A regional health service lends equipment to families of children who cannot stand or walk unaided, and buys it by tender. It needs a battery-powered standing frame and stepping trainer for use at home. One carer moves the child onto it, lying or sitting. The machine then raises the child to standing and leads the feet through slow steps. The carer must be able to fit it to the next child, and the service's workshop repairs it with hand tools.

It stands in dry rooms, where drinks get spilled. The service wants 250 a year at no more than €7,500 each. The maker is a small steel fabrication and machining shop. Its press brake cannot fold a square-cornered channel deeper than it is wide, and tooling for the whole product may cost €25,000.

| Need | Target or limit |
|---|---|
| Child | 850 to 1,300 mm tall, up to 60 kg |
| Sitting to standing | within 30 s |
| Child thrusting backward while standing | 400 N, held without power |
| Carer's effort to move the back, flat to upright | 200 N at most |
| Foot path | at least 60 mm fore and aft, 25 mm up and down |
| Pace | up to 40 cycles a minute |
| Emergency stop | feet halt within 20 mm |
| Battery | 12 h at a mean draw of 25 W |
| Doorway | 650 mm clear |
| Length with the back flat | 1,450 mm at most |
| Seat top when lowered | 680 mm at most |
| Mass | 65 kg at most |
| Stability, child standing | 10° slope |
| Gaps between moving parts | under 5 mm or over 25 mm |
| Existing lap trays | two arms 15 mm square, 364 mm between centres, 150 N load |

**Design reasoning**

**What the child's weight asks**

- Lift, seated: 60 kg at the hip, 300 mm from the pivot, is 177 Nm. Seat and back add about 40 Nm, so about 220 Nm.
- Lift, standing: a 400 N thrust acts on 292 mm of height. With 50 Nm of weight that makes about 170 Nm, held without power.
- Back, nearly flat: 400 N at 324 mm is 130 Nm, plus about 30 Nm for the back itself.
- One pedal: the whole child on one foot.

**Raising the child without tipping the back**

1. *A parallelogram lifts the seat.* A vertical column would leave a level seat under the thighs of a standing child. A single hinged arm would swing the back through the same 75° as the seat. I use two 300 mm members, the lift links and the seat channel, between the post head and a pair of hip plates. The hip plates keep their direction, so the back keeps its angle while the hip rises 280 mm.

2. *One central post carries it.* Two side columns would need a second actuator or a crossbar to rise together. The members nest across the width: hip plates out to 34 mm from the middle, links 36 to 40, seat flanges from 44.5. The lowered seat top is therefore only about 605 mm up, and 4.5 mm between link and seat is too little for a finger. Three bolt holes, 25 mm apart, set the height.

3. *A self-locking actuator drives the links.* It gives 4 kN on a lever of 85 mm when seated, 340 Nm against 220. Standing, the lever is 29 mm: 115 Nm against 50. The 170 Nm thrust puts 5.9 kN on the screw, which holds 8 kN at rest, so no brake is needed. The 80 mm stroke at 4 mm/s takes 20 s.

4. *The actuator's pins are 14 mm.* The ram's pin spans 76 mm between link centres. At 5.9 kN it sees 5,900 × 16.5 / 264 = 370 MPa. It and both foot pins are hardened 42CrMo4, with 1,250 MPa at yield.

**A back that one carer can set**

5. *A locking gas spring, not a second actuator.* The back is set by hand a few times a session, so a motor with its relays and cable would be money badly spent at this price. The spring's lever is 27 mm with the back flat, so 2,700 N gives 73 Nm of help. The 160 Nm load puts 5.9 kN on it, and it locks 10 kN.

6. *Seat and back never open past 182°.* Two horns on the spine land on a stop in the seat. If the seat rose while the back lay flat, they would jam against it, so a tilt switch allows lifting only from 77° of back angle. A guard under the stop keeps fingers from the horns.

7. *The back pad slides on two square bars* through about 105 mm, clamped by star knobs, to set seat depth.

**Steps, not pedalling**

8. *Crank behind, slide in front.* A foot straight on a 35 mm crank would rise 70 mm and ask 590 N × 0.035 m = 21 Nm. I put the foot on a beam, 305 mm ahead of the crank pin, whose front slides on a rocking guide. The foot still travels 70 mm fore and aft but rises only about 30 mm. The torque is 590 × 0.015 = 9 Nm, or an estimated 14 Nm with slide friction. Cranks ahead of the toes would stand in the carer's way.

9. *One motor for both feet.* Two motors would cost more and need synchronising. A double-shaft 75:1 worm gearbox gives 0.48 Nm × 75 × 0.56 = 20 Nm at 40 rev/min. Both cranks are the same piece, half a turn apart. Each beam runs on two 6002 bearings.

10. *An acetal block in the guide's slot* stops a spasm lifting the beam off. A shoe on the guide's tip, deep inside the beam, stops the slide cocking.

11. *Knees are drawn straight by elastic cords* of about 40 N and may bend through 27°. Then steel spools meet the ends of an arc in the foot plate. At 150 N on a knee cuff, 220 mm above the ankle, the stops 30 mm above it take 1.1 kN.

**A base that passes the door**

12. *580 mm wide, on four braked 100 mm casters.* The 3 mm deck is stiffened by two ribs under the drive and has a window under the control box. Thicker plate all over would spend the mass allowance.

13. *Arms and tray.* An 8 mm folded yoke carries both arm pads. Its tray sockets have a 16 mm bore and stand 364 mm apart.

**Power and cables**

14. *A 25.2 V, 14 Ah pack* of 28 cells stores 353 Wh, or 14.1 h at 25 W. A 12 Ah pack would give 12.1 h when new and fall short as it aged. Its box has a skirted lid against spills. The stop button feeds every relay coil, and at rest the relays short the stepping motor to brake it. The pedals run only with the seat at 70° or more. Each of the four outside leads has its own plug size. The loom crosses each pivot on its axis, so that it bends little.

**Making 250 a year**

- Frame, links, spine and seat: laser-cut, folded S235 and sawn tube, welded and powder coated. They need no dies of their own. S355 goes where plate is loaded harder, as in the arm yoke and foot plates.
- Spine ears: welded on, because a flange deep enough for the gas spring would exceed the brake's limit.
- Pivot seats: reamed in line after welding where a weldment carries them, so distortion does not bind the pins.
- Pins and bushes: turned. Cranks, guides and beam eyes: milled.
- Hip guard: nylon powder printing, as its deep pockets would need a costly mould.
- Pads: foam moulded to shape and glued to plywood boards. Tooling money goes here, where the child feels it.
- Bought: actuator, gearmotor, gas spring, battery, casters, handset, switches, buckles.

**Assembly and service**

1. Weld and coat the base; fit casters.
2. Bolt in the drive, then cranks, post head and pedals.
3. Pin in the actuator's foot; fit the box, battery and board.
4. Build spine, gas spring and hip plates aside, then fit them between the links.
5. Lower the seat ahead of its place, slide it back 42 mm over the horns, and pin it.
6. Fit the arms, the back with its chest belt and harness, the cords and the handset.

The battery lifts out while the box stays on the deck. The lift's pivot screws take a hex key.

**Check against the brief**

| Target | Verdict |
|---|---|
| Child 850 to 1,300 mm, 60 kg | Missed below about 1,100 mm: the smallest need blocks under the feet and cannot wear the chest belt. Spacer blocks must go under the foot plates, to raise the ankle pivots too, and a narrower chest belt lower on the back; both have to be sized. 60 kg to be tested |
| Standing in 30 s | Met: 20 s |
| 400 N thrust | Actuator and its pins hold by calculation; links and welded frame to be tested |
| Back effort 200 N | To be tested with the back pad's link and slide fitted; estimate 170 N without their friction, pushing the empty back down, and 174 N raising a child from flat: 160 − 73 = 87 Nm, pushed 500 mm from the hip |
| Foot path | Met at the ankle in the rear foot setting: 70 and about 29 mm. Set 30 mm forward, the foot rises only about 25 mm, with nothing left for play; the bracket's front slots must move back |
| 40 cycles a minute | Met at the motor's rated 24 V: 3,000 / 75 = 40; not shown on a nearly empty battery, which gives less, so a motor with speed in hand must be chosen |
| Halt in 20 mm | To be tested; 15° of crank would be 9 mm |
| 12 h | To be tested; on paper 25.2 × 14 / 25 = 14.1 h new, and 12 h at 85% of the pack's capacity, when it is due for renewal |
| 650 mm door | Met only with the casters trailing: about 581 mm; one swung square makes it about 665 mm |
| Length 1,450 mm | Met: about 1,305 mm, front casters swung forward |
| Seat 680 mm | Met: about 605 mm, or 655 mm at the highest post setting |
| 65 kg | To be weighed; estimate 50 to 58 kg as drawn, which leaves as little as 7 kg for covers, bellows, jack screw, pad slide and the arms' hinges or catches |
| 10° slope | To be tested; 222 mm half track under a centre of mass about 720 mm up gives 17° |
| Finger gaps | Missed at the open cranks, with as little as 8 mm, at the guides' 14 mm slots, which the beams' ends run over, and beside the actuator and gas spring; other children must be kept away while it moves. Fixed covers must shut in the cranks, and bellows the beams' openings, guide slots, actuator and gas spring; their room has to be worked out |
| Lap trays | Fit met as drawn, with 1 mm of play; the sockets must be welded on a gauge to keep it. Load to be tested |
| Spilled drinks | To be tested |
| One carer moves the child on | Not shown: the arms are screwed on and, with the back flat, stand about 195 mm above its pad, in the way from the side. They must swing away or lift off by hand; how has to be worked out |
| Repair with hand tools | Met for screwed parts, by keys and spanners; drawing out pressed bushes and bearings is to be tried |
| Carer fits it to the next child | Partly met: back depth and belt lengths need no tools; seat height, chest belt height, arms, feet and knee cuffs need keys and spanners. A hand-turned jack screw must replace the post bolt, and hand knobs or locking pins the rest; a place for the jack, clear of the collar's knob, is still to be found |
| €7,500, tooling €25,000 | Not costed; served by die-free sheet parts, one stepping motor and a hand-set back |

One more hazard: the back rises about 130 mm along the child during the lift. As drawn, chest belt and harness can only be fastened loosely first and drawn snug once the child stands, so the trunk is poorly held on the way up. A link from the seat must slide the back pad down the spine to match, so that both can be snug throughout; its path has to be worked out.

**No child in it before covers and belts are right and the tests passed**

None of these changes is in the model that follows. All of them hold up its release, and so do weighing, costing and the open tests of load, back effort, transfer, repair, running time, halt, slope and spills.

design.py (build123d, millimetres) builds the pieces and their assembly, and ends with product, the parts list, where each made piece names the folder of its shop programs. Its other words: bodies: what moves as one, the first standing still; joins: how the copies of a body hold; joints: a tree, each at 0 in the pose drawn; stops: copies that meet at the end of a range; loops: pins that close a linkage; couples: gears, screws, belts and cables; springs: their two ends; cables: drawn only; order: each copy with the way it comes from, and how far; show: about six seconds of the product at work; carries: the load of its use; yearly: how many are made in a year; spec: the ratings, loads, sizes and flows of such a product; drives: what moves each axis; tools: tool points with their payload; unit: two parts of one bought reducer or screw. Part 1 of 4:

FILE: design.py
"""Child's home gait trainer: a lifting seat and reclining back on a castered base, with two crank-driven pedals."""
import functools
import math

from build123d import *


# ---------------------------------------------------------------- stock (inside bend radius = thickness)
HEAVY, STOUT, PLATE, SHEET, LIGHT, THIN = 8, 6, 4, 3, 2, 1.5
STOUT_R, HEAVY_R = 10, 14  # the folded 6 and 8 mm plate is S355, and wants a wider bend
CLEAR = {3: 3.4, 4: 4.5, 5: 5.5, 6: 6.6, 8: 8.4, 12: 13}
PITCH = {3: 0.5, 4: 0.7, 5: 0.8, 6: 1, 8: 1.25, 12: 1.75}
CLINCH_HOLE = {4: 5.4, 5: 6.4, 6: 8.7}
CLOSE_M6 = 6.2
LEAD_IN = 0.5
PRESS, RUN, END_PLAY = 0.05, 0.1, 0.2  # turned pieces; a pressed bush closes by half its running clearance
SIDE_PLAY, FOLD_PLAY = 0.4, 0.15  # each side of a weldment, and of what a folded channel straddles
SADDLE_PLAY, ANKLE_PLAY = 0.6, 1  # each side of the coated spine in its coated saddle, and along the ankle bush for the coated knee post

# ---------------------------------------------------------------- base (x to the rear, z up)
BASE_L, BASE_W, BASE_Z = 870, 580, 150
RAIL_END_H, RAIL_MID_H, RAIL_CORNER = 38, 72, 22
INNER_W = BASE_W - 2 * HEAVY
CROSS_TOP = BASE_Z + HEAVY
CASTER_X, CASTER_Y, CASTER_TURNS = 408, 258, (-25, 40, 12, 62)
WHEEL_D, WHEEL_W, TRAIL, AXLE_D, STEM_L, STEM_WASHER_T = 100, 30, 36, 10, 25, 2.5
FRONT_EDGE, FRONT_BACK, FRONT_LOBE_Y = (-432, -472, -410), (-378, -408, -350), 140  # x at the rail, the lobe and the middle
REAR_PAD, REAR_STRIP, REAR_PAD_Y = (335, 432), (335, 382), 215
REAR_POST_X, REAR_POST_D, REAR_POST_WALL, REAR_POST_H, CAP_H = 357, 20, 3, 332, 4
CORD_LUG, CORD_Z = (24, 11), 448  # from the rear post to the knee cord's hook, and the lug's radius
DECK_TOP, DECK_X, DECK_H = 185, (10, 256), 32
DECK_NOTCH = (76, 66)  # room for the motor
DECK_RIB_Y, DECK_RIB_H = 41, 27  # under the heel of each drive stand
DECK_WINDOW = (124, 104)  # lightens the deck under the control box
CROSS_TUBE = (50, 30, 3, 5)  # width, height, wall, corner
OUTER_POST, OUTER_POST_H = (40, 65, 2, 4), 130
INNER_POST, INNER_POST_H = (35, 60, 3, 5), 237
POST_HOLES = (105, 80, 55)  # a bolt sets the seat's height and the collar takes up the play
GUSSET = 45
POST_COLLAR, BAR_COLLAR = (5, 20, 32, 0.5), (4.8, 16, 12, 1.6)  # back wall, height, half width over the lugs, play along the slit
KNOB_REACH, KNOB_D, POST_STUD, BAR_STUD = 45, 45, 45, 25
COLLAR_ARM, COLLAR_SLIT, COLLAR_PLAY = 12, 7, 0.3

# ---------------------------------------------------------------- lift: a parallelogram of lift link and seat
LIFT_PIVOT, LINK_L, LINK_OFFSET = (-15, 438), 300, 63
LIFT_DOWN, LIFT_UP = 2, 77
ACTUATOR_FOOT, ACTUATOR_LUG = (163, 303), (67, 54)
LINK_TIE_U, LINK_TOP, LINK_BOTTOM, LINK_STEP, LINK_END, LUG_TOP, LUG_END = 210, 20, -28, (225, -17), 338, 66, 160
BUFFER = (6, 12)  # width and height
CHEEK_IN = INNER_POST[1] / 2
CHEEK_OUT = CHEEK_IN + PLATE
LINK_IN, SEAT_IN, SPINE_OUT = 36, 44.5, 25  # half widths; under 5 mm lie between link and seat, too little for a finger
LINK_OUT, SEAT_OUT, SPINE_IN, SADDLE_OUT = LINK_IN + PLATE, SEAT_IN + SHEET, SPINE_OUT - SHEET, SPINE_OUT + SADDLE_PLAY + SHEET
PIN_D, BUSH_D, BUSH_FLANGE_D = 14, 17, 22
STUB_L, PIN_THREAD, TIE_THREAD = 12, {6: 18, 8: 19}, 15
PIN_SEAT_D, PIN_SPIGOT = 12, (11.95, PLATE - 0.3)  # the reamed hole in a lift link, and the pin's end that stands in it
SMALL_PIN_D, RAM_SPIGOT, EYE_W = 10, (9.95, PIN_SPIGOT[1]), 20
SPACER, SMALL_SPACER = (18, PIN_D + 0.5), (16, SMALL_PIN_D + 0.2)  # outside and bore
TAIL_R, CHEEK_HOLES = 14, [(32, -14), (-26, -11)]

# ---------------------------------------------------------------- seat (u from its pivot to the hip, v up)
WEB_TOP = 19  # of seat channel and spine
SEAT_FRONT, SEAT_WEB_END, SEAT_SKIRT = -58, 280, -14
CLOTH, BOARD, PAD_EDGE = 1, 12, 28
PAD_HALF = 140
SEAT_PAD = [(215, 0), (215, 78, 40), (10, 76, 120), (-53, 66, 32), (-53, 0)]
SEAT_SCREWS = [(u, w) for u in (35, 185) for w in (-26, 26)]
SEAT_NOTCH = (126, 42, 28)  # front, half width and floor of the room for the back rail when the back is set forward
HIP_STOP_U, HIP_STOP_HALF, HIP_STOP_V = (238, 276), 28, WEB_TOP - SHEET - PLATE
GUARD_R, GUARD_HUB_R, GUARD_END, GUARD_BRIDGE_V = (26.5, 47), 13, 258, -22  # about the hip: its radii, the angle where it ends, and how far down its rim joins the two sides
GUARD_WALL, GUARD_PLAY, GUARD_SCREWS = 2.5, 0.8, [(244, -14), (244, 14)]
TNUT_D = 7.5
ANCHOR, ANCHOR_W, PELVIC_LEAN = (244, 0), 36, 40
BELT_HALF, BELT_T, WEBBING_W, WEBBING_T, TAPE_T = 144, 10, 50, 2, 1
BELT_STACK = BELT_T + WEBBING_T
BELT_LAP = BELT_STACK + 2 * TAPE_T
BELT_EYE_IN, BELT_EYE_D = BELT_HALF + (BELT_STACK - SHEET) / 2, 12
BINDING, STITCH = (12, 1.5), (1, 0.5)  # width and height
PELVIC_RIBS, PELVIC_START, WEBBING_L, EYE_SLOT_V = (3, 30), 48, 90, 38
PELVIC_ARCH = (119, 35, 72)  # height, corner, and the level at which the flap ends

# ---------------------------------------------------------------- back (u from the hip to the head, v forward)
RECLINE, RECLINE_UP = 15, 87
GAS_FOOT, GAS_EAR, SPARE_EAR, EAR_R = (111, -271), (36, -25), (73, -32), 12
SPINE_BOTTOM, SPINE_WEB_END, SPINE_END = -16, 408, 456
HORN_L = 42
SPINE_TIES, SPINE_STUD = [SPARE_EAR, (128, -2), (393, -2)], (401, 0)
LEVER_ROOT, LEVER_STALK, LEVER_GRIP, LEVER_SWEEP = 24, 62, 56, 62
BAR, BAR_U, BAR_END, CLAMP_V = (25, 25, 2, 4), (170, 315), -157, -47
BAR_SLEEVE, BAR_SLEEVE_L = (30, 30, 1.5, 3), WEB_TOP - SHEET - CLAMP_V - BAR_COLLAR[1] / 2
BAR_STOP_V, BAR_STOP_HEAD, RIVET_NUT_D, RIVET_NUT_L, WELD_NUT_H = BAR_END + 12, 8.5, 7, 10, 4
BELT_PLATE_U, BELT_PLATE_W = (48, 148), 100
SWITCH_U, SWITCH_HOLE = 432, 22.3  # 22 mm panel hole to IEC 60947-5-1
BACK_V, BACK_RAIL_U, BACK_RAIL_HALF, BACK_RAIL_H = 62, (46, 464), 34, 13
BACK_PAD = [(556, 0), (550, 82, 60), (460, 116, 160), (150, 116, 60), (92, 84, 36), (92, 0)]
TROUGH_FLOOR, TROUGH_R = 66, 115  # hollow between the side wings
RAIL_SCREWS = [(u, w) for u in (125, 435) for w in (-22, 22)]
SHOULDER_W, WAIST_W, HARNESS_HALF = 25, 38, 60  # 95 mm lie between the shoulder straps, for a neck of 75 to 90
SHOULDER_U, SHOULDER_HALF, SHOULDER_SCREWS = (466, 548), HARNESS_HALF + 20, [(490, -HARNESS_HALF), (490, HARNESS_HALF)]
HARNESS_V, HARNESS_R, HARNESS_TAILS, WAIST_FORK = 98, (28, 52), (180, 490), (124, 172)  # radii and tails at the foot and the top of the pad
BUCKLE_U, BUCKLE_HALF, BUCKLE_T, BUCKLE_BAR = (295, 370), 17, 6, 6
CROSS_STRAP_U, CROSS_STRAP_W = 402, 38
STRAP_BRACKET_U, STRAP_BRACKET_HALF, STRAP_BRACKET_H, STRAP_BRACKET_SCREWS = (46, 90), 30, 21, [(57, 0), (79, 0)]
CHEST_U, CHEST_V, CHEST_RIBS, CHEST_ARCH, CHEST_BAND_DROP = 302, 112, (4, 34), (132, 92, 0), 48
TAB_W, TAB_H, KEEPER_W, KEEPER_Y, KEEPER_PITCH = 120, 90, 20, 115, 80
SADDLE_U, SADDLE_PITCH, SADDLE_SPAN, SADDLE_HOLE = (184, 252), 20, 2, 10.5  # its two pins stand two holes apart
ARM_HOLES = [(200 + k * SADDLE_PITCH, -2) for k in range(5)]  # three heights
SADDLE_PINS = [ARM_HOLES[0], ARM_HOLES[SADDLE_SPAN]]
YOKE_HALF, YOKE_NECK, YOKE_TIP = 186, (184, 238), 285
ARM_PAD = [(235, 42, 18), (203, 386, 18), (160, 358, 60), (123, 314, 20), (123, 108, 30), (188, 48, 30)]
ARM_PAD_T, ARM_EDGE, PIPING, ARM_SEAM = 36, 16, (3, 2), ((130, 313), (205, 303))
ARM_SCREWS = [(205, 78), (143, 165), (143, 268)]
SOCKET, SOCKET_U, SOCKET_V, SOCKET_SCREW_V = (20, 20, 2, 3), 110, (108, 316), 302

# ---------------------------------------------------------------- stepping drive
CRANK_AXIS, CRANK_R, CRANK_ANGLE = (80, 297), 35, 25
GEAR_RATIO, WORM_CENTRE, GEAR_R, GEAR_HALF, GEAR_HUB_D, GEAR_PCD = 75, 30, 42, 30, 34, 56
MOTOR_D, MOTOR_TOP, MOTOR_L = 60, -46, 112
STAND_R, STAND_FOOT, STAND_SCREW = 38, 36, (24, 56)
FLUTE, FLUTES_U = (0.6, 0.3), (-31, -27, -11, -4, 4, 11, 27, 31)  # the stand's flutes are engraved lines
SHAFT_D, KEY, KEY_L, KEY_DEPTH, KEYWAY_TO = 18, 6, 10, 3.5, 11.8  # key to DIN 6885
CRANK_IN, CRANK_T, CRANK_HUB_R, CRANK_EYE_R, CRANK_LUG, CRANK_SLIT, CRANK_SCREW_U = 60, 12, 18, 12, (-31, 14), 4, -23  # the open cranks pass beams, stands and box with 12 mm or more
SPIGOT_D, SPIGOT_L, SPIGOT_SEAT, COLLAR_D = 12, 5, 5.5, 20
CAP_D, CAP_T = 28, 2
BEARING_BORE, BEARING_OD, BEARING_W, EYE_SHOULDER, CIRCLIP_GROOVE = 15, 32, 9, (28, 3), (33.7, 1.3)  # 6002 and DIN 472
BEARING_N7 = BEARING_OD - 0.02
PEDAL_Y, BEAM, BEAM_L, EYE_NECK, TANG_L, TANG_SCREWS = 100, (40, 25, 2, 4), 422, 26, 50, (-40, -64)
TUBE_PLAY, SLIDE_CHAMFER = 0.8, 1.5  # the beam is a drawn tube without an inner bead; its bore may be 0.7 under size, with corners to R2
SLIDE_BOLTS, SLOT_W, SLOT = (-408, -383), 14, (32, 182)  # the block stays 14 mm or more from the slot's ends, for the welded frame's length
GUIDE_PIVOT, GUIDE_RISE, GUIDE_L, GUIDE_H, GUIDE_T, GUIDE_LEG_R, SLEEVE_D = (-425, 184), 40, 250, 34, 20, 13, 12
FORK_GAP, LUG_W, SLEEVE_BORE = GUIDE_T + 1, 28, 8.2
BLOCK_W, (SHOE_H, BLOCK_T) = SLOT_W - 0.15, (side - 2 * BEAM[2] - TUBE_PLAY for side in BEAM[:2])
TONGUE_L, TONGUE_H, TONGUE_THREAD, SHOE_WEB = 28, 23, 12, 7

# ---------------------------------------------------------------- foot and knee supports (u from the crank pin along the beam)
FOOT_BRACKET_U, FOOT_BRACKET_HALF, FOOT_SCREWS = (-375, -278), 56, [(u, w) for u in (-335, -290) for w in (-27, 27)]
FOOT_SETTINGS = (0, 15, 30)  # how far foot plate and knee cuff can be set forward
FOOT_V, FOOT_HALF, TOE_U, CHEEK_END_U, HEEL_U, HEEL_HALF, HEEL_V = BEAM[0] / 2 + PLATE, 47, -393, -272, -246, 32, 80
FOOT_STRAP_AT, FOOT_STRAP_TOP, FOOT_STRAP_R, INSTEP_W, INSTEP_T, SOLE_T, PADDING = (-362, 45), 100, 30, 68, 5, 4, 8
STRAP_SLOT, STRAP_FOLD, STRAP_LAP, STRAP_GAP, STRAP_PLAY = 3, 0.5, 22, 0.4, 0.5
ANKLE, ANKLE_STOP_R, ANKLE_SWING, CHEEK_TOP = (-305, 60), 30, (-5, 22), 102  # the knee cord draws the shank to its rear stop
ANKLE_BUSH_D, ANKLE_WASHER_T, ANKLE_FLANGE = 10, 2, (20, 2)
ANKLE_BUSH_L, SPOOL_L = ANKLE_WASHER_T + STOUT + ANKLE_PLAY, ANKLE_WASHER_T + END_PLAY + SHEET + SIDE_PLAY
ANCHOR_HALF = BELT_EYE_IN - ANKLE_WASHER_T - END_PLAY  # the pelvic belt's eyes turn on the same spools and washers
KNEE_POST_L, KNEE_POST_W, KNEE_BOSS_R, KNEE_HOLES, KNEE_SLOT = 272, 22, 19, (68, 100), (122, 258)
CUFF_HALF = FOOT_HALF + ANKLE_WASHER_T + END_PLAY
CUFF_V, CUFF_H, CUFF_FRONT, CUFF_REAR, CUFF_CHAMFER, CUFF_PITCH, LINER_R = 220, 70, -78, 21, 22, 46, 30
CUFF_SLOT, CUFF_SLOT_W, CALF_SLOT_U = (-34, -12), 4.5, 15
CORD_D, CORD_HOOK, HOOK_MOUTH, CORD_TONGUE, CORD_CLAMP_AT = 10, (20, 5), 60, 24, 70

# ---------------------------------------------------------------- control box (from the middle of its floor)
BOX_AT, BOX = (156, -206, DECK_TOP), (182, 146, 100)
BOX_SCREWS = [(x, y) for x in (-80, 80) for y in (-57, 57)]  # hold the battery strap
TRAY_SCREWS = [(-80, -12), (80, -12)]  # keep the box on the deck while the battery is out
LID_SKIRT, LID_SIDE, LID_PLAY, LID_SCREW_Y, LID_SCREW_Z, CORNER_GAP = 19, 75, 0.3, 58, 89, 0.5
GAUGE_AT, GAUGE = (-48, 0), (28, 58, 12)
LEADS = {"handset": (-28, 62, 11), "loom": (-24, 26, 13), "lift": (2, 62, 17), "motor": (34, 62, 21)}  # y, z and thread of each socket; no plug fits another's
ROCKER_AT, SOCKET_IN, SOCKET_OUT, PLUG_END = (18, 26), 13, 12, 48
INLET_AT, INLET_PITCH, INLET_D = (-61, 66), 35, 20
BATTERY, BATTERY_PAD_T, BATTERY_PAD_SQUEEZE, BATTERY_STRAP_W = (136, 142, 40), 3, 1, 132
SHELF_Z = THIN + BATTERY[2] + BATTERY_PAD_T - BATTERY_PAD_SQUEEZE
PCB, STANDOFF_H, PCB_HOLES = (124, 100, 1.6), 8, [(x, y) for x in (-56, 56) for y in (-44, 44)]
PLUG_AT = {"battery": (-52, 33.5), "charger": (-50, -16), "switch": (28, -45), "gauge": (16, -45),
           "motor": (55, 15), "lift": (53, -7), "loom": (54, -24), "handset": (42, -45)}  # upright sockets on the board
HANDSET, HANDSET_TOP = (55, 18, 166), 70
CLIP_W, CLIP_BORE, CLIP_H = 12, 6, 4.5
TILT, TILT_SCREWS, SEAT_TILT_AT, BACK_TILT_AT = (44, 20, 11), (-14, 14), (150, 0), (362, 2)


# ================================================================ places
def turned(p, angle):
    c, s = math.cos(math.radians(angle)), math.sin(math.radians(angle))
    return (p[0] * c - p[1] * s, p[0] * s + p[1] * c)


def plus(a, b, times=1):
    return (a[0] + times * b[0], a[1] + times * b[1])


def bearing_to(a, b):
    return math.degrees(math.atan2(b[1] - a[1], b[0] - a[0]))


def frame(at, angle=0, w=0):
    """A link's own axes: X along it, Y square to it in the side view, Z toward the child's left."""
    return Pos(at[0], -w, at[1]) * Rot(90, 0, 0) * Rot(0, 0, angle)


SEAT_PIVOT = plus(LIFT_PIVOT, (-LINK_OFFSET, LINK_OFFSET))
HIP_TAIL = (LINK_OFFSET, -LINK_OFFSET)
HIP = plus(SEAT_PIVOT, turned((LINK_L, 0), LIFT_DOWN))
POST_X = LIFT_PIVOT[0]
COLLAR_Z = DECK_TOP + OUTER_POST_H + POST_COLLAR[1] / 2


def ram_eye(lift):
    return plus(LIFT_PIVOT, turned(ACTUATOR_LUG, lift))


def gas_eye(recline):
    return plus(HIP, turned(GAS_EAR, recline))


GAS_PIVOT = plus(HIP, GAS_FOOT)
ACTUATOR_L, GAS_L = math.dist(ACTUATOR_FOOT, ram_eye(LIFT_DOWN)), math.dist(GAS_PIVOT, gas_eye(RECLINE))
STROKE = math.dist(ACTUATOR_FOOT, ram_eye(LIFT_UP)) - ACTUATOR_L
CRANK_PINS = [plus(CRANK_AXIS, turned((CRANK_R, 0), CRANK_ANGLE), s) for s in (1, -1)]
BEAM_SLOPES = [bearing_to(GUIDE_PIVOT, p) - math.degrees(math.asin(GUIDE_RISE / math.dist(GUIDE_PIVOT, p))) for p in CRANK_PINS]

SIDE = frame((0, 0))
LINK, SEAT, HIP_PLATE, BACK = frame(LIFT_PIVOT, LIFT_DOWN), frame(SEAT_PIVOT, LIFT_DOWN), frame(HIP), frame(HIP, RECLINE)
PELVIC = SEAT * Pos(*ANCHOR) * Rot(0, 0, PELVIC_LEAN)
ACTUATOR = frame(ACTUATOR_FOOT, bearing_to(ACTUATOR_FOOT, ram_eye(LIFT_DOWN)))
GAS = frame(GAS_PIVOT, bearing_to(GAS_PIVOT, gas_eye(RECLINE)))
GEAR, SHAFT = frame(CRANK_AXIS), frame(CRANK_AXIS, CRANK_ANGLE)
CRANKS = [SHAFT, SHAFT * Rot(0, 180, 0)]
BEAMS = [frame(p, a, s * PEDAL_Y) for p, a, s in zip(CRANK_PINS, BEAM_SLOPES, (1, -1))]
GUIDES = [frame(GUIDE_PIVOT, a, s * PEDAL_Y) for a, s in zip(BEAM_SLOPES, (1, -1))]
SHANKS = [b * Pos(*ANKLE) * Rot(0, 0, ANKLE_SWING[0]) for b in BEAMS]
FLIP, UP, DOWN = Rot(180, 0, 0), Rot(-90, 0, 0), Rot(90, 0, 0)  # turn a piece's Z to a link's -Z, +Y, -Y
EYES, FORKS = [BEAMS[0], BEAMS[1] * FLIP], [GUIDES[0], GUIDES[1] * FLIP]  # Z outward
CASTERS = [(x, y) for x in (-CASTER_X, CASTER_X) for y in (-CASTER_Y, CASTER_Y)]
SWIVELS = [Pos(*c) * Rot(0, 0, turn) for c, turn in zip(CASTERS, CASTER_TURNS)]
WHEELS = [s * Pos(TRAIL, 0, WHEEL_D / 2) * DOWN for s in SWIVELS]
GEAR_SCREWS = [turned((GEAR_PCD / 2, 0), a) for a in (45, 135, 225, 315)]
STAND_SCREWS = [(CRANK_AXIS[0] + i * STAND_SCREW[0], j * STAND_SCREW[1]) for j in (-1, 1) for i in (-1, 1)]
KEEPER_SCREWS = [(CHEST_U + i * KEEPER_PITCH / 2, j * KEEPER_Y) for j in (1, -1) for i in (-1, 1)]
LOW_KEEPER_NUTS = [(CHEST_U - 1.5 * KEEPER_PITCH, j * KEEPER_Y) for j in (1, -1)]  # move the chest belt down for a small child
BACK_NUTS = RAIL_SCREWS + SHOULDER_SCREWS + KEEPER_SCREWS + LOW_KEEPER_NUTS
CORD_X, CORD_V = REAR_POST_X - CORD_LUG[0], CUFF_V + CUFF_PITCH / 2
CORD_ENDS = [(Vector(CORD_X, -s * (CASTER_Y - (PLATE + SPOOL_L) / 2), CORD_Z), (shank * Pos(0, CORD_V, s * (CUFF_HALF + STOUT + SPOOL_L / 2))).position) for shank, s in zip(SHANKS, (1, -1))]
BLOCK_HOLES = [(u - SLIDE_BOLTS[0], 0) for u in SLIDE_BOLTS]
STAND_DROP = CRANK_AXIS[1] - DECK_TOP
BEARING_SEAT = -BEAM[1] / 2 + EYE_SHOULDER[1]
COLLAR_L, JOURNAL_L = PEDAL_Y + BEARING_SEAT - CRANK_IN - CRANK_T, 2 * BEARING_W - END_PLAY
CAP_BOSS = BEAM[1] / 2 - BEARING_SEAT - 2 * BEARING_W


# ================================================================ sketches
def outline(corners):
    """A face from corners (x, y) or (x, y, radius)."""
    runs = []
    for before, here, after in zip(corners[-1:] + corners[:-1], corners, corners[1:] + corners[:1]):
        p = Vector(*here[:2])
        if len(here) < 3:
            runs.append((p, None, p))
            continue
        a, b = (Vector(*before[:2]) - p).normalized(), (Vector(*after[:2]) - p).normalized()
        half = math.acos(a.dot(b)) / 2
        back = here[2] / math.tan(half)
        runs.append((p + a * back, p + (a + b).normalized() * (here[2] / math.sin(half) - here[2]), p + b * back))
    return joined(runs)


def wrap(circles):
    """A face whose edge runs anticlockwise round circles (x, y, radius); a negative radius is a hollow corner."""
    lines = []
    for a, b in zip(circles, circles[1:] + circles[:1]):
        way = bearing_to(a, b) - math.degrees(math.asin((b[2] - a[2]) / math.dist(a[:2], b[:2])))
        lines.append((way, *(Vector(*plus(c, turned((0, -c[2]), way))) for c in (a, b))))
    runs = []
    for c, come, go in zip(circles, lines[-1:] + lines[:-1], lines):
        turn = (go[0] - come[0]) % 360 - 360 * (c[2] < 0)
        runs.append((come[2], Vector(*plus(c, turned((0, -c[2]), come[0] + turn / 2))) if c[2] else None, go[1]))
    return joined(runs)


def joined(runs):
    with BuildSketch() as face:
        with BuildLine():
            for (start, middle, end), following in zip(runs, runs[1:] + runs[:1]):
                if middle is not None:
                    ThreePointArc(start, middle, end)
                if (following[0] - end).length > 1e-6:
                    Line(end, following[0])
        make_face()
    return face.sketch if face.sketch.face().normal_at().Z > 0 else Sketch([-face.sketch.face()])


def strip(line, t, r=None):
    """The section of a folded sheet, t thick to the left of a line of points, with inside radius r or the corner's own."""
    right, left = [], []
    ways = [bearing_to(a, b) for a, b in zip(line, line[1:])]
    for corner, come, go in zip(line, ways[:1] + ways, ways + ways[-1:]):
        p, inside, turn = corner[:2], corner[2] if corner[2:] else r or t, (go - come + 180) % 360 - 180
        q = plus(p, turned((0, t / math.cos(math.radians(turn / 2))), come + turn / 2))
        right.append((*p, inside + t * (turn > 0)) if turn else p)
        left.append((*q, inside + t * (turn < 0)) if turn else q)
    return outline(right + left[::-1])


def channel(half, web, tip, t, r=None):
    """A folded U by its outside: half its width, the level of its web and of its tips."""
    line = [(-half, tip), (-half, web), (half, web), (half, tip)]
    return strip(line if tip > web else line[::-1], t, r)


def between(u, v, r=0):
    """A rectangle from its two spans."""
    return outline([(*p, r) if r else p for p in ((u[0], v[0]), (u[1], v[0]), (u[1], v[1]), (u[0], v[1]))])


def circles(places, d):
    with BuildSketch() as holes:
        with Locations(*places):
            Circle(d / 2)
    return holes.sketch


def slots(spans, width):
    """Round-ended slots, each between two centres."""
    with BuildSketch() as holes:
        for a, b in spans:
            with Locations(((a[0] + b[0]) / 2, (a[1] + b[1]) / 2)):
                SlotCenterToCenter(math.dist(a, b), width, rotation=bearing_to(a, b))
    return holes.sketch


def strap_slot(at, turn=0):
    """For the 50 mm webbing."""
    reach = turned((WEBBING_W / 2 + STRAP_PLAY - STRAP_SLOT / 2, 0), turn)
    return slots([(plus(at, reach, -1), plus(at, reach))], STRAP_SLOT)


def inset(sketch, by):
    with BuildSketch() as smaller:
        add(sketch)
        if by:
            offset(amount=-by)
    return smaller.sketch


def tube_section(w, h, wall, r):
    with BuildSketch() as section:
        RectangleRounded(w, h, r)
        RectangleRounded(w - 2 * wall, h - 2 * wall, r - wall, mode=Mode.SUBTRACT)
    return section.sketch


def half_section(points):
    """A turned piece's half section from (radius, z)."""
    return Plane.XZ * outline(points)


def tapped(d, depth, top=0):
    """The half section of a blind tapped hole down from top, with the drill's run-on and point."""
    core, floor = (d - PITCH[d]) / 2, top - depth - 3 * PITCH[d]
    return half_section([(0, top), (d / 2 + 0.3, top), (d / 2, top - 0.3), (d / 2, top - depth), (core, top - depth), (core, floor), (0, floor - 0.6 * core)])


def through(sketch, plane=Plane.XY, mode=Mode.SUBTRACT):
    """Cuts a sketch right through the piece in hand; with Mode.INTERSECT it trims the piece to it."""
    extrude(plane * sketch, amount=BASE_L, both=True, mode=mode)


ACROSS, FROM_ABOVE = Plane.ZY, Plane.XZ  # a link's cross section (w, v) and its plan (u, w)


# ================================================================ base
def make_side_rail():
    half = BASE_L / 2
    with BuildPart() as rail:
        with BuildSketch() as side:
            with BuildLine():
                Polyline((-half, RAIL_END_H), (-half, 0), (half, 0), (half, RAIL_END_H))
                ThreePointArc((half, RAIL_END_H), (0, RAIL_MID_H), (-half, RAIL_END_H))
            make_face()
            fillet(side.vertices().group_by(Axis.Y)[-1], RAIL_CORNER)
            fillet(side.vertices().group_by(Axis.Y)[0], 3)
        extrude(amount=HEAVY)
    return rail.part


def make_front_cross():
    def wave(x, middle_r):
        return [(x[0], INNER_W / 2), (x[1], FRONT_LOBE_Y, 250), (x[2], 0, middle_r), (x[1], -FRONT_LOBE_Y, 250), (x[0], -INNER_W / 2)]

    with BuildPart() as cross:
        extrude(outline(wave(FRONT_EDGE, 70) + wave(FRONT_BACK, 110)[::-1]), amount=HEAVY)
        through(circles(CASTERS[:2], CLEAR[12]))
    return cross.part


def make_rear_cross():
    end = [(REAR_STRIP[1], REAR_PAD_Y - 50, 60), (REAR_PAD[1], REAR_PAD_Y, 30), (REAR_PAD[1], INNER_W / 2), (REAR_PAD[0], INNER_W / 2)]
    with BuildPart() as cross:
        extrude(outline(end + [(p[0], -p[1], *p[2:]) for p in end[::-1]]), amount=HEAVY)
        through(circles(CASTERS[2:], CLEAR[12]))
    return cross.part


def make_cross_tube():
    with BuildPart() as tube:
        extrude(tube_section(*CROSS_TUBE), amount=INNER_W / 2, both=True)
        extrude(Plane.ZX * circles([(0, 0)], 6), amount=-CROSS_TUBE[1], mode=Mode.SUBTRACT)  # vent
    return tube.part


def make_outer_post():
    with BuildPart() as post:
        extrude(tube_section(*OUTER_POST), amount=OUTER_POST_H)
        through(circles([(0, POST_HOLES[0])], CLEAR[8]), Plane.XZ)
    return post.part


def make_gusset():
    with BuildPart() as gusset:
        extrude(outline([(5, 0), (GUSSET, 0), (GUSSET, 5), (5, GUSSET), (0, GUSSET), (0, 5)]), amount=PLATE / 2, both=True)
    return gusset.part


def collar_bore(tube, play):
    half = [(side + more) / 2 for side, more in zip(tube, (play, COLLAR_PLAY))]
    return between((-half[0], half[0]), (-half[1], half[1]), tube[3] - 0.5)


def collar_outline(tube, wall, lug):
    back, half, tip = tube[0] / 2 + wall, tube[1] / 2 + COLLAR_ARM, KNOB_REACH + 11
    side = [(-back, half, 10), (back, half, 6), (KNOB_REACH - 13, lug, 8), (tip, lug, 3)]
    return outline([(x, -y, r) for x, y, r in side] + side[::-1])


def slit_collar(tube, wall, high, lug, play):
    """Lies round a tube along Z; a star knob draws its two stiff arms together, and its thin back gives."""
    with BuildPart() as collar:
        extrude(collar_outline(tube, wall, lug), amount=high / 2, both=True)
        through(collar_bore(tube, play))
        through(between((0, 2 * KNOB_REACH), (-COLLAR_SLIT / 2, COLLAR_SLIT / 2)))
        extrude(Plane.XZ * circles([(KNOB_REACH, 0)], 9), amount=lug, mode=Mode.SUBTRACT)
        extrude(Plane.XZ * circles([(KNOB_REACH, 0)], 8), amount=-lug, mode=Mode.SUBTRACT)
    return collar.part


def make_post_collar():
    return slit_collar(INNER_POST, *POST_COLLAR)


def make_deck():
    middle, half = sum(DECK_X) / 2, (DECK_X[1] - DECK_X[0]) / 2
    with BuildPart() as deck:
        extrude(Plane.XZ * Pos(middle, 0) * channel(half, 0, -DECK_H, SHEET), amount=INNER_W / 2, both=True)
        through(between((DECK_X[0] - 20, DECK_X[0] + DECK_NOTCH[0]), (-DECK_NOTCH[1] / 2, DECK_NOTCH[1] / 2), 12))
        through(Pos(*BOX_AT[:2]) * between(*((-side / 2, side / 2) for side in DECK_WINDOW), 10))
        through(circles(STAND_SCREWS, CLINCH_HOLE[6]))
        through(circles([plus(BOX_AT, p) for p in BOX_SCREWS + TRAY_SCREWS], CLINCH_HOLE[5]))
    return deck.part


def make_deck_rib():
    # Carries a drive stand's load to both flanges of the deck; its upper corners clear the bends
    half, relief = (DECK_X[1] - DECK_X[0]) / 2 - SHEET - SIDE_PLAY, 4
    with BuildPart() as rib:
        extrude(outline([(-half, -DECK_RIB_H), (half, -DECK_RIB_H), (half, -relief), (half - relief, 0), (relief - half, 0), (-half, -relief)]), amount=SHEET / 2, both=True)
    return rib.part


def make_rear_post():
    with BuildPart() as post:
        extrude(circles([(0, 0)], REAR_POST_D), amount=REAR_POST_H)
        through(circles([(0, 0)], REAR_POST_D - 2 * REAR_POST_WALL))
    return post.part


def make_cord_lug():
    """About the knee cord's hook."""
    reach, r = CORD_LUG[0] - REAR_POST_D / 2, CORD_LUG[1]
    with BuildPart() as lug:
        extrude(outline([(-r, -r, r - 1), (reach, -r), (reach, r), (-r, r, r - 1)]), amount=PLATE / 2, both=True)
        through(circles([(0, 0)], CLEAR[6]))
    return lug.part


def make_guide_lug():
    with BuildPart() as lug:
        half, foot = LUG_W / 2, CROSS_TOP - GUIDE_PIVOT[1]
        extrude(outline([(-half, foot), (half, foot), (half, GUIDE_LEG_R, 5), (-half, GUIDE_LEG_R, 5)]), amount=PLATE)
        through(circles([(0, 0)], CLEAR[8]))
    return lug.part


# ================================================================ head and lift
def make_inner_post():
    with BuildPart() as post:
        extrude(tube_section(*INNER_POST), amount=INNER_POST_H)
        through(circles([(0, z) for z in POST_HOLES], CLEAR[8]), Plane.XZ)
    return post.part


def make_head_cheek():
    """About the lift pivot: the seat pivot above and ahead, and a long tail for the actuator's foot."""
    seat, foot = (-LINK_OFFSET, LINK_OFFSET), plus(ACTUATOR_FOOT, LIFT_PIVOT, -1)
    with BuildPart() as cheek:
        extrude(wrap([(*seat, 14), (-14, 25, 63), (55, -62, -20), (*foot, TAIL_R), (24, 16, 34), (-14, 88, -32)]), amount=PLATE)
        through(circles([(0, 0), seat], BUSH_D))
        through(circles([foot], PIN_D))
        through(circles(CHEEK_HOLES, CLEAR[4]))
    return cheek.part


def make_lift_link():
    """Its lug takes the actuator's ram; the actuator's end switch halts the seat 15 mm above it."""
    lug = ACTUATOR_LUG[0]
    with BuildPart() as link:
        extrude(outline([(-24, LINK_BOTTOM, 24), (LINK_STEP[0], LINK_BOTTOM, 2), (*LINK_STEP, 2), (LINK_L - 10, LINK_STEP[1], 20), (LINK_END, LINK_BOTTOM, 22),
                         (LINK_END, LINK_TOP, 18), (LUG_END, LINK_TOP, 10), (LUG_END, LUG_TOP, 4), (lug - 14, LUG_TOP, 10), (lug - 14, LINK_TOP, 10), (-24, LINK_TOP, 24)]), amount=PLATE)
        through(between((lug + 22, 132), (LINK_TOP, LUG_TOP - 12), 6))
        through(circles([(0, 0), (LINK_TIE_U, 0), (LINK_L, 0)], PIN_SEAT_D))
        through(circles([ACTUATOR_LUG], SMALL_PIN_D))
    return link.part


def make_hip_plate():
    """Closes the parallelogram; its tail carries the gas spring's foot."""
    with BuildPart() as plate:
        extrude(wrap([(0, 0, 17), (14, -98, -34), (*GAS_FOOT, TAIL_R), (HIP_TAIL[0] - 4, HIP_TAIL[1] + 2, 24), (14, -12, 20)]), amount=PLATE)
        through(circles([(0, 0), HIP_TAIL], BUSH_D))
        through(circles([GAS_FOOT], PIN_D))
    return plate.part


def cross_pin(d, length, thread, spigot=None, depth=None):
    """Tapped at both ends. A plain one passes through its plates; spigots (diameter, length) stand beyond shoulders that space them."""
    r, half = (d - RUN) / 2, length / 2
    step, end, top = ([(r, half), (spigot[0] / 2, half)], spigot[0] / 2, half + spigot[1]) if spigot else ([], r, half)
    with BuildPart() as pin:
        revolve(half_section([(0, 0), (r, 0), *step, (end, top - LEAD_IN), (end - LEAD_IN, top), (0, top)]))
        revolve(tapped(thread, depth or PIN_THREAD[thread], top), mode=Mode.SUBTRACT)
        mirror(about=Plane.XY)
    return pin.part


def make_link_pin():
    return cross_pin(PIN_D, 2 * LINK_IN, 8, PIN_SPIGOT)


def make_seat_pin():
    return cross_pin(PIN_D, 2 * SEAT_OUT, 8)


def make_ram_pin():
    """Holds up seat, back and child: 370 MPa under the 5900 N of a thrust into the back, 500 MPa under the 8000 N that the actuator holds."""
    return cross_pin(PIN_D, 2 * LINK_IN, 6, RAM_SPIGOT)


def make_foot_pin():
    """300 MPa under the actuator's 5900 N, 410 MPa under 8000 N."""
    return cross_pin(PIN_D, 2 * CHEEK_OUT, 8)


def make_gas_pin():
    return cross_pin(SMALL_PIN_D, 2 * SPINE_OUT, 6)


def make_saddle_pin():
    return cross_pin(SMALL_PIN_D, 2 * SADDLE_OUT, 6)


def make_spine_pin():
    """Only ties the spine's flanges."""
    return cross_pin(SMALL_PIN_D, 2 * (SPINE_IN - FOLD_PLAY), 6, depth=TIE_THREAD)


def sleeve(d, bore, length):
    r = d / 2
    with BuildPart() as piece:
        revolve(half_section([(bore / 2, 0), (r - LEAD_IN, 0), (r, LEAD_IN), (r, length - LEAD_IN), (r - LEAD_IN, length), (bore / 2, length)]))
    return piece.part


def make_stub_pin():
    """Short, so that the gas spring passes between the two."""
    r, end, top = (PIN_D - RUN) / 2, PIN_SPIGOT[0] / 2, -PIN_SPIGOT[1]
    with BuildPart() as pin:
        revolve(half_section([(4, top), (end - LEAD_IN, top), (end, top + LEAD_IN), (end, 0), (r, 0), (r, STUB_L - LEAD_IN), (r - LEAD_IN, STUB_L), (4, STUB_L)]))
    return pin.part


def make_ram_spacer():
    return sleeve(*SPACER, LINK_IN - EYE_W / 2 - END_PLAY)


def make_foot_spacer():
    return sleeve(*SPACER, CHEEK_IN - EYE_W / 2 - END_PLAY)


def make_spine_spacer():
    return sleeve(*SMALL_SPACER, SPINE_IN - FOLD_PLAY - EYE_W / 2 - END_PLAY)


def flanged_bush(d, bore, length, flange_d, flange_t):
    """The flange stands on z = 0, the body points to -z."""
    r = d / 2
    with BuildPart() as bush:
        revolve(half_section([(bore / 2, -length), (r - LEAD_IN, -length), (r, LEAD_IN - length), (r, 0), (flange_d / 2, 0), (flange_d / 2, flange_t), (bore / 2, flange_t)]))
    return bush.part


def make_link_bush():
    return flanged_bush(BUSH_D + PRESS, PIN_D, PLATE, BUSH_FLANGE_D, LINK_IN - CHEEK_OUT - SIDE_PLAY)


def make_seat_bush():
    return flanged_bush(BUSH_D + PRESS, PIN_D, PLATE, BUSH_FLANGE_D, SEAT_IN - CHEEK_OUT - SIDE_PLAY)


def make_spine_bush():
    return flanged_bush(BUSH_D + PRESS, PIN_D, PLATE, BUSH_FLANGE_D, CHEEK_IN - SPINE_OUT - SIDE_PLAY)


# ================================================================ pads: lining, board, foam and cover, stacked along Z
def bolster(side, under):
    """A cushion from its side view, with rounded flanks; under: how far below the cover's face."""
    with BuildPart() as body:
        extrude(Plane.XZ * inset(outline([(side[0][0], -2 * PAD_EDGE), *side[1:-1], (side[-1][0], -2 * PAD_EDGE)]), under), amount=PAD_HALF - under, both=True)
        flanks = body.faces().sort_by(Axis.Y)
        fillet([e for f in (flanks[0], flanks[-1]) for e in f.edges() if e.center().Z > -PAD_EDGE * 1.5], PAD_EDGE - under)
        split(bisect_by=Plane.XY)
    return body.part


@functools.cache
def seat_shape(under):
    front, half, floor = SEAT_NOTCH
    with BuildPart() as body:
        add(bolster(SEAT_PAD, under))
        extrude(Plane.XY.offset(floor - under) * between((front - under, LINK_L), (-half - under, half + under), 8 + under), amount=PAD_HALF, mode=Mode.SUBTRACT)
    return body.part


@functools.cache
def back_shape(under):
    with BuildPart() as body:
        add(bolster(BACK_PAD, under))
        through(circles([(0, TROUGH_FLOOR + TROUGH_R)], 2 * (TROUGH_R + under)), Plane.YZ)
    return body.part


@functools.cache
def arm_shape(under):
    with BuildPart() as body:
        extrude(inset(outline(ARM_PAD), under), amount=ARM_PAD_T - under)
        fillet(body.faces().sort_by(Axis.Z)[-1].edges(), ARM_EDGE - under)
    return body.part


def pad_plan(shape):
    return -shape(CLOTH).faces().sort_by(Axis.Z)[0]


def pad_lining(shape, screws):
    with BuildPart() as lining:
        extrude(pad_plan(shape), amount=CLOTH)
        through(circles(screws, CLEAR[6]))
    return lining.part


def pad_board(shape, screws):
    with BuildPart() as board:
        extrude(pad_plan(shape), amount=BOARD)
        through(circles(screws, TNUT_D))
    return board.part


def pad_foam(shape):
    with BuildPart() as foam:
        add(shape(CLOTH))
        split(bisect_by=Plane.XY.offset(CLOTH + BOARD))
    return foam.part


def pad_cover(shape):
    with BuildPart() as cover:
        add(shape(0))
        add(shape(CLOTH), mode=Mode.SUBTRACT)
    return cover.part


def mirrored(piece):
    with BuildPart() as other:
        mirror(piece, about=Plane.XY)
    return other.part


def make_seat_lining():
    return pad_lining(seat_shape, SEAT_SCREWS)


def make_seat_board():
    return pad_board(seat_shape, SEAT_SCREWS)


def make_seat_foam():
    return pad_foam(seat_shape)


def make_seat_cover():
    return pad_cover(seat_shape)


def make_back_lining():
    return pad_lining(back_shape, BACK_NUTS)


def make_back_board():
    return pad_board(back_shape, BACK_NUTS)


def make_back_foam():
    return pad_foam(back_shape)


def make_back_cover():
    return pad_cover(back_shape)


def make_arm_lining():
    return pad_lining(arm_shape, ARM_SCREWS)


def make_arm_board():
    return pad_board(arm_shape, ARM_SCREWS)


def make_left_arm_foam():
    return pad_foam(arm_shape)


def make_right_arm_foam():
    return mirrored(pad_foam(arm_shape))


def make_left_arm_cover():
    return pad_cover(arm_shape)


def make_right_arm_cover():
    return mirrored(pad_cover(arm_shape))


def piping(seam, across=None):
    """The corded seam round a cushion's flat side, and one across it."""
    with BuildPart() as cord:
        extrude(seam, amount=PIPING[1], dir=(0, 0, 1))
        with BuildSketch(mode=Mode.PRIVATE) as panels:
            add(inset(seam, PIPING[0]))
            if across:
                add(slots([across], PIPING[0]), mode=Mode.SUBTRACT)
        through(panels.sketch)
    return cord.part


def flank(shape):
    return -(Rot(-90, 0, 0) * Pos(0, -PAD_HALF) * shape(0).faces().sort_by(Axis.Y)[-1])


def make_seat_piping():
    return piping(flank(seat_shape))


def make_back_piping():
    return piping(flank(back_shape))


def make_arm_piping():
    return piping(Pos(0, 0, -ARM_PAD_T) * arm_shape(0).faces().sort_by(Axis.Z)[-1], ARM_SEAM)


# Each belt is two halves: the flap from the right laps over the belt from the left, and holds by hook and loop. It peels open in one pull.
# They are drawn closed and empty. Let out to a lap of 80 mm, the pelvic belt is 200 mm longer and clears a pelvis 190 deep, the chest belt 180 longer and a chest 210 deep.
def belt_line(arch, flap, out, low=0):
    """One half's way across the child, out from its inner face; each corner has that face's radius there."""
    height, r, end = arch
    half, top = BELT_HALF + out, height + out
    if flap:
        return [(half, 0), (half, top + BELT_LAP, r + out), (-half - BELT_LAP, top + BELT_LAP, r + BELT_LAP + out), (-half - BELT_LAP, end)]
    return [(BELT_HALF - r - 6, top), (-half, top, r + out), (-half, low)]


def belt_band(width, arch, flap, out, t=WEBBING_T, low=0, tail=()):
    """The webbing that carries a belt's pull, or a tape on it; out: how far it lies outside the half's inner face."""
    with BuildPart() as band:
        extrude(Plane.YZ * strip([*((*p[:2], *(r - t for r in p[2:])) for p in belt_line(arch, flap, out + t, low)), *tail], t), amount=width / 2, both=True)
    return band.part


def quilted_belt(quilt, arch, flap, out):
    """Cloth-faced foam that stands on z = 0, its ribs running round the child."""
    (ribs, rib), line = quilt, belt_line(arch, flap, out + BELT_T / 2)
    with BuildPart() as belt:
        with BuildLine(Plane.YZ) as path:
            FilletPolyline(*[p[:2] for p in line], radius=[p[2] for p in line[1:-1]])
        with BuildSketch():
            with Locations((0, line[0 if flap else -1][0])):
                Rectangle((ribs - 1) * rib, BELT_T / 2)
                with GridLocations(rib, 0, ribs, 1):
                    SlotOverall(rib - 0.5, BELT_T)
        sweep(path=path.line)
    return belt.part


def make_pelvic_belt():
    return quilted_belt(PELVIC_RIBS, PELVIC_ARCH, False, 0)


def make_pelvic_band():
    return belt_band(WEBBING_W, PELVIC_ARCH, False, BELT_T)


def make_pelvic_flap():
    return quilted_belt(PELVIC_RIBS, PELVIC_ARCH, True, WEBBING_T)


def make_pelvic_flap_band():
    return belt_band(WEBBING_W, PELVIC_ARCH, True, 0)


def make_chest_band():
    """Lies outside the foam, where the hook tape is sewn to it; under the foam's end it steps in to lap its tab."""
    tab = -BELT_HALF - WEBBING_T
    return belt_band(TAB_W, CHEST_ARCH, False, BELT_T, low=-WEBBING_T, tail=[(tab, -BELT_STACK), (tab, -CHEST_BAND_DROP)])


def make_chest_belt():
    return quilted_belt(CHEST_RIBS, CHEST_ARCH, False, 0)


def make_chest_flap():
    return quilted_belt(CHEST_RIBS, CHEST_ARCH, True, WEBBING_T)


def make_chest_flap_band():
    return belt_band(TAB_W, CHEST_ARCH, True, 0)


def belt_tape(width, arch, layer):
    """Layer 0 is the hook tape on the belt, 1 the loop tape under the flap."""
    return belt_band(width, arch, False, BELT_STACK + layer * TAPE_T, TAPE_T, arch[2])


def flap_binding(quilt, arch):
    """Covers the cut end of a flap."""
    (wide, t), inner, end = BINDING, -BELT_HALF - BELT_LAP, arch[2]
    with BuildPart() as binding:
        extrude(Plane.YZ * outline([(inner, end), (inner - BELT_STACK, end), (inner - BELT_STACK, end + wide), (inner - BELT_STACK - t, end + wide, t / 2), (inner - BELT_STACK - t, end - t, t), (inner, end - t)]),
                amount=math.prod(quilt) / 2, both=True)
    return binding.part

# ================================================================ seat
def make_seat_channel():
    ear = WEB_TOP - 2 * SHEET - 2
    with BuildPart() as seat:
        extrude(ACROSS * channel(SEAT_OUT, WEB_TOP, SEAT_SKIRT, SHEET), amount=2 * LINK_L, both=True)
        through(outline([(SEAT_FRONT, SEAT_SKIRT, 4), (LINK_L + 13, SEAT_SKIRT, 12), (LINK_L + 13, ear, 12), (SEAT_WEB_END, ear), (SEAT_WEB_END, 30), (SEAT_FRONT, 30)]), mode=Mode.INTERSECT)
        through(circles([(0, 0), (LINK_L, 0)], PIN_D))
        through(circles(SEAT_SCREWS, CLEAR[6]), FROM_ABOVE)
        through(circles(GUARD_SCREWS, CLEAR[4]), FROM_ABOVE)
        extrude(circles([plus(SEAT_TILT_AT, (u, 0)) for u in TILT_SCREWS], CLEAR[4]), amount=-SEAT_OUT, mode=Mode.SUBTRACT)
    return seat.part


def make_hip_stop():
    # The spine's horns land on it, so that seat and back open to 182 degrees and no further, at any lift
    with BuildPart() as stop:
        extrude(between(HIP_STOP_U, (-HIP_STOP_HALF, HIP_STOP_HALF), 3), amount=PLATE)
        through(circles(GUARD_SCREWS, 4))
    return stop.part


def make_hip_guard():
    # About the hip. Each horn stays in a shut pocket under the stop over its whole swing, and the gas spring passes between the two
    (inner, outer), wall, front = GUARD_R, GUARD_WALL, HIP_STOP_U[0] - LINK_L
    pocket = (SPINE_IN - GUARD_PLAY, SPINE_OUT + GUARD_PLAY)
    half, middle = pocket[1] + wall, pocket[0] - wall
    with BuildPart() as guard:
        with BuildSketch():
            Circle(outer)
            add(between((front, -inner), (HIP_STOP_V - SHEET, HIP_STOP_V)))
            add(outline([(0, 0), (0, HIP_STOP_V), (front, HIP_STOP_V), (front, -2 * outer), turned((2 * outer, 0), GUARD_END)]), mode=Mode.INTERSECT)
            Circle(GUARD_HUB_R, mode=Mode.SUBTRACT)
        extrude(amount=half, both=True)
        extrude(circles([(0, 0)], 2 * inner), amount=pocket[1], both=True, mode=Mode.SUBTRACT)
        for side in (1, -1):
            extrude(Plane.XY.offset(side * pocket[0]) * circles([(0, 0)], 2 * (outer - wall)), amount=side * (pocket[1] - pocket[0]), mode=Mode.SUBTRACT)
        extrude(circles([(0, 0)], 2 * (outer - wall)), amount=middle, both=True, mode=Mode.SUBTRACT)
        extrude(between((front, 0), (-outer - 1, GUARD_BRIDGE_V)), amount=middle, both=True, mode=Mode.SUBTRACT)
        through(circles([(u - LINK_L, w) for u, w in GUARD_SCREWS], CLEAR[4]), FROM_ABOVE)
    return guard.part


def make_belt_anchor():
    """About the pelvic belt's screws."""
    with BuildPart() as anchor:
        extrude(ACROSS * channel(ANCHOR_HALF, WEB_TOP + STOUT - ANCHOR[1], -ANCHOR_W / 2, STOUT, STOUT_R), amount=ANCHOR_W, both=True)
        through(between((-ANCHOR_W / 2, ANCHOR_W / 2), (-ANCHOR_W / 2, 2 * ANCHOR_W), 5), mode=Mode.INTERSECT)
        through(circles([(0, 0)], CLEAR[6]))
    return anchor.part


def make_belt_eye():
    """About its spool, on which it hangs loose so that it follows the belt's pull; the strap is sewn round its top bar."""
    half, middle = WEBBING_W / 2 + 8, EYE_SLOT_V - WEBBING_T / 2
    with BuildPart() as plate:
        extrude(wrap([(0, 0, 12), (half - 5, middle - 3, 5), (half - 4, EYE_SLOT_V + 4, 4), (4 - half, EYE_SLOT_V + 4, 4), (5 - half, middle - 3, 5)]), amount=SHEET)
        through(circles([(0, 0)], BELT_EYE_D))
        through(strap_slot((0, middle)))
    return plate.part


def make_pelvic_strap():
    """A loop through the eye; its two legs are box-stitched through the belt's end."""
    with BuildPart() as strap:
        extrude(ACROSS * channel(BELT_STACK / 2 + WEBBING_T, EYE_SLOT_V - WEBBING_T, WEBBING_L, WEBBING_T, 4), amount=WEBBING_W / 2, both=True)
    return strap.part


def make_box_stitch():
    """A rectangle with its two diagonals, about its middle."""
    x, y = WEBBING_W / 2 - 4, (WEBBING_L - PELVIC_START) / 2 - 4
    corners = [(-x, -y), (x, -y), (x, y), (-x, y)]
    with BuildPart() as stitch:
        extrude(slots([(a, b) for k, a in enumerate(corners) for b in corners[:k]], STITCH[0]), amount=STITCH[1])
    return stitch.part


# ================================================================ back
def make_spine():
    """Its flanges run on past the hip as two horns, which lie flat on the hip stop when the back is level."""
    def horn(u):
        return (u, HIP_STOP_V / math.cos(math.radians(LIFT_DOWN)) + u * math.tan(math.radians(LIFT_DOWN)))

    along, across = BAR[0] / 2 + 1, BAR[1] / 2 + 0.5
    with BuildPart() as spine:
        extrude(ACROSS * channel(SPINE_OUT, WEB_TOP, -50, SHEET), amount=2 * SPINE_END, both=True)
        through(outline([(-HORN_L, -2, 6), (SPINE_BOTTOM, SPINE_BOTTOM, 30), (SPINE_END, SPINE_BOTTOM), (SPINE_END, -9, 3), (SPINE_WEB_END + 4, 11), (SPINE_WEB_END, 11),
                         (SPINE_WEB_END, 30), (SPINE_BOTTOM, 30), horn(SPINE_BOTTOM), (*horn(-HORN_L), 3)]), mode=Mode.INTERSECT)
        through(circles([(0, 0)], BUSH_D))
        through(circles(ARM_HOLES, SADDLE_HOLE))
        through(circles(SPINE_TIES[1:], CLEAR[6]))
        through(circles([SPINE_STUD], CLEAR[4]), FROM_ABOVE)
        extrude(circles([plus(BACK_TILT_AT, (u, 0)) for u in TILT_SCREWS], CLEAR[4]), amount=-SPINE_OUT, mode=Mode.SUBTRACT)
        for u in BAR_U:
            through(between((u - along, u + along), (-across, across), 2), FROM_ABOVE)
    return spine.part


def make_spine_ear():
    # Takes the gas spring's head; welded on, as the brake can't fold so deep a flange
    def ear(u, v):
        return [(u - EAR_R, v - EAR_R, EAR_R), (u + EAR_R, v - EAR_R, EAR_R)]

    first, last, strip_v = GAS_EAR[0], SPARE_EAR[0], SPINE_BOTTOM - 5
    with BuildPart() as ears:
        extrude(outline([(first - EAR_R, SPINE_BOTTOM), *ear(*GAS_EAR), (first + EAR_R, strip_v, 4), (last - EAR_R, strip_v, 4), *ear(*SPARE_EAR), (last + EAR_R, SPINE_BOTTOM)]), amount=SHEET)
        through(circles([GAS_EAR], SMALL_PIN_D))
        through(circles([SPARE_EAR], CLEAR[6]))
    return ears.part


def make_bar_sleeve():
    with BuildPart() as tube:
        extrude(tube_section(*BAR_SLEEVE), amount=BAR_SLEEVE_L)
    return tube.part


def make_bar_collar():
    # Grips across the spine only; along it the bore leaves room for the welded pitch of the two bars
    return slit_collar(BAR, *BAR_COLLAR)


def make_belt_plate():
    """Keeps belts and clothes off the gas spring's head."""
    with BuildPart() as plate:
        extrude(between(BELT_PLATE_U, (-BELT_PLATE_W / 2, BELT_PLATE_W / 2), 8), amount=SHEET)
    return plate.part


def make_switch_plate():
    with BuildPart() as plate:
        extrude(between((SWITCH_U - SPINE_END, SPINE_END - SWITCH_U), (-SPINE_OUT, SPINE_OUT), 2), amount=SHEET)
        through(circles([(0, 0)], SWITCH_HOLE))
    return plate.part


def make_back_bar():
    with BuildPart() as bar:
        extrude(tube_section(*BAR), amount=BACK_V - LIGHT - BAR_END)
        extrude(Plane.YZ * circles([(0, BAR_STOP_V - BAR_END)], RIVET_NUT_D), amount=BAR[0], mode=Mode.SUBTRACT)
    return bar.part


def make_back_rail():
    with BuildPart() as rail:
        extrude(ACROSS.offset(-BACK_RAIL_U[1]) * channel(BACK_RAIL_HALF, 0, -BACK_RAIL_H, LIGHT), amount=BACK_RAIL_U[1] - BACK_RAIL_U[0])
        through(circles(RAIL_SCREWS, CLEAR[6]), FROM_ABOVE)
        through(circles(STRAP_BRACKET_SCREWS, CLINCH_HOLE[5]), FROM_ABOVE)
    return rail.part


def make_strap_bracket():
    """Guides the waist strap, which a keeper clamps to its floor."""
    with BuildPart() as bracket:
        extrude(ACROSS.offset(-STRAP_BRACKET_U[1]) * channel(STRAP_BRACKET_HALF, 0, STRAP_BRACKET_H, LIGHT), amount=STRAP_BRACKET_U[1] - STRAP_BRACKET_U[0])
        through(circles(STRAP_BRACKET_SCREWS, CLEAR[5]), FROM_ABOVE)
        for u, _ in STRAP_BRACKET_SCREWS:
            through(between((u - 5, u + 5), (9, STRAP_BRACKET_H - 4), 1.5))
    return bracket.part


def make_shoulder_anchor():
    """A keeper clamps the two shoulder straps to it."""
    with BuildPart() as anchor:
        extrude(ACROSS.offset(-SHOULDER_U[1]) * channel(SHOULDER_HALF, 0, -BACK_RAIL_H, LIGHT), amount=SHOULDER_U[1] - SHOULDER_U[0])
        through(circles(SHOULDER_SCREWS, CLEAR[6]), FROM_ABOVE)
    return anchor.part


# The harness lies in the back's trough, pulled short; each side lets out 250 mm through its buckle's two ladder locks.
# Nothing passes between the legs. The back rises 130 mm along the child as it stands up, so harness and chest belt are drawn snug only then.
def make_shoulder_strap():
    """From its keeper over the top of the pad and round its buckle's upper bar."""
    screw, top, turn = SHOULDER_SCREWS[0][0], BACK_PAD[0][0] + 1 + WEBBING_T, BUCKLE_U[1] - BUCKLE_BAR - WEBBING_T
    under, low, high = -LIGHT - WEBBING_T, HARNESS_V + WEBBING_T, HARNESS_V + WEBBING_T + BUCKLE_T
    with BuildPart() as strap:
        extrude(strip([(screw - KEEPER_W, under), (top, under), (top, low, HARNESS_R[1]), (turn, low), (turn, high), (HARNESS_TAILS[1], high)], WEBBING_T), amount=SHOULDER_W / 2, both=True)
        extrude(FROM_ABOVE * circles([(screw, 0)], CLEAR[6]), amount=-under, mode=Mode.SUBTRACT)
    return strap.part
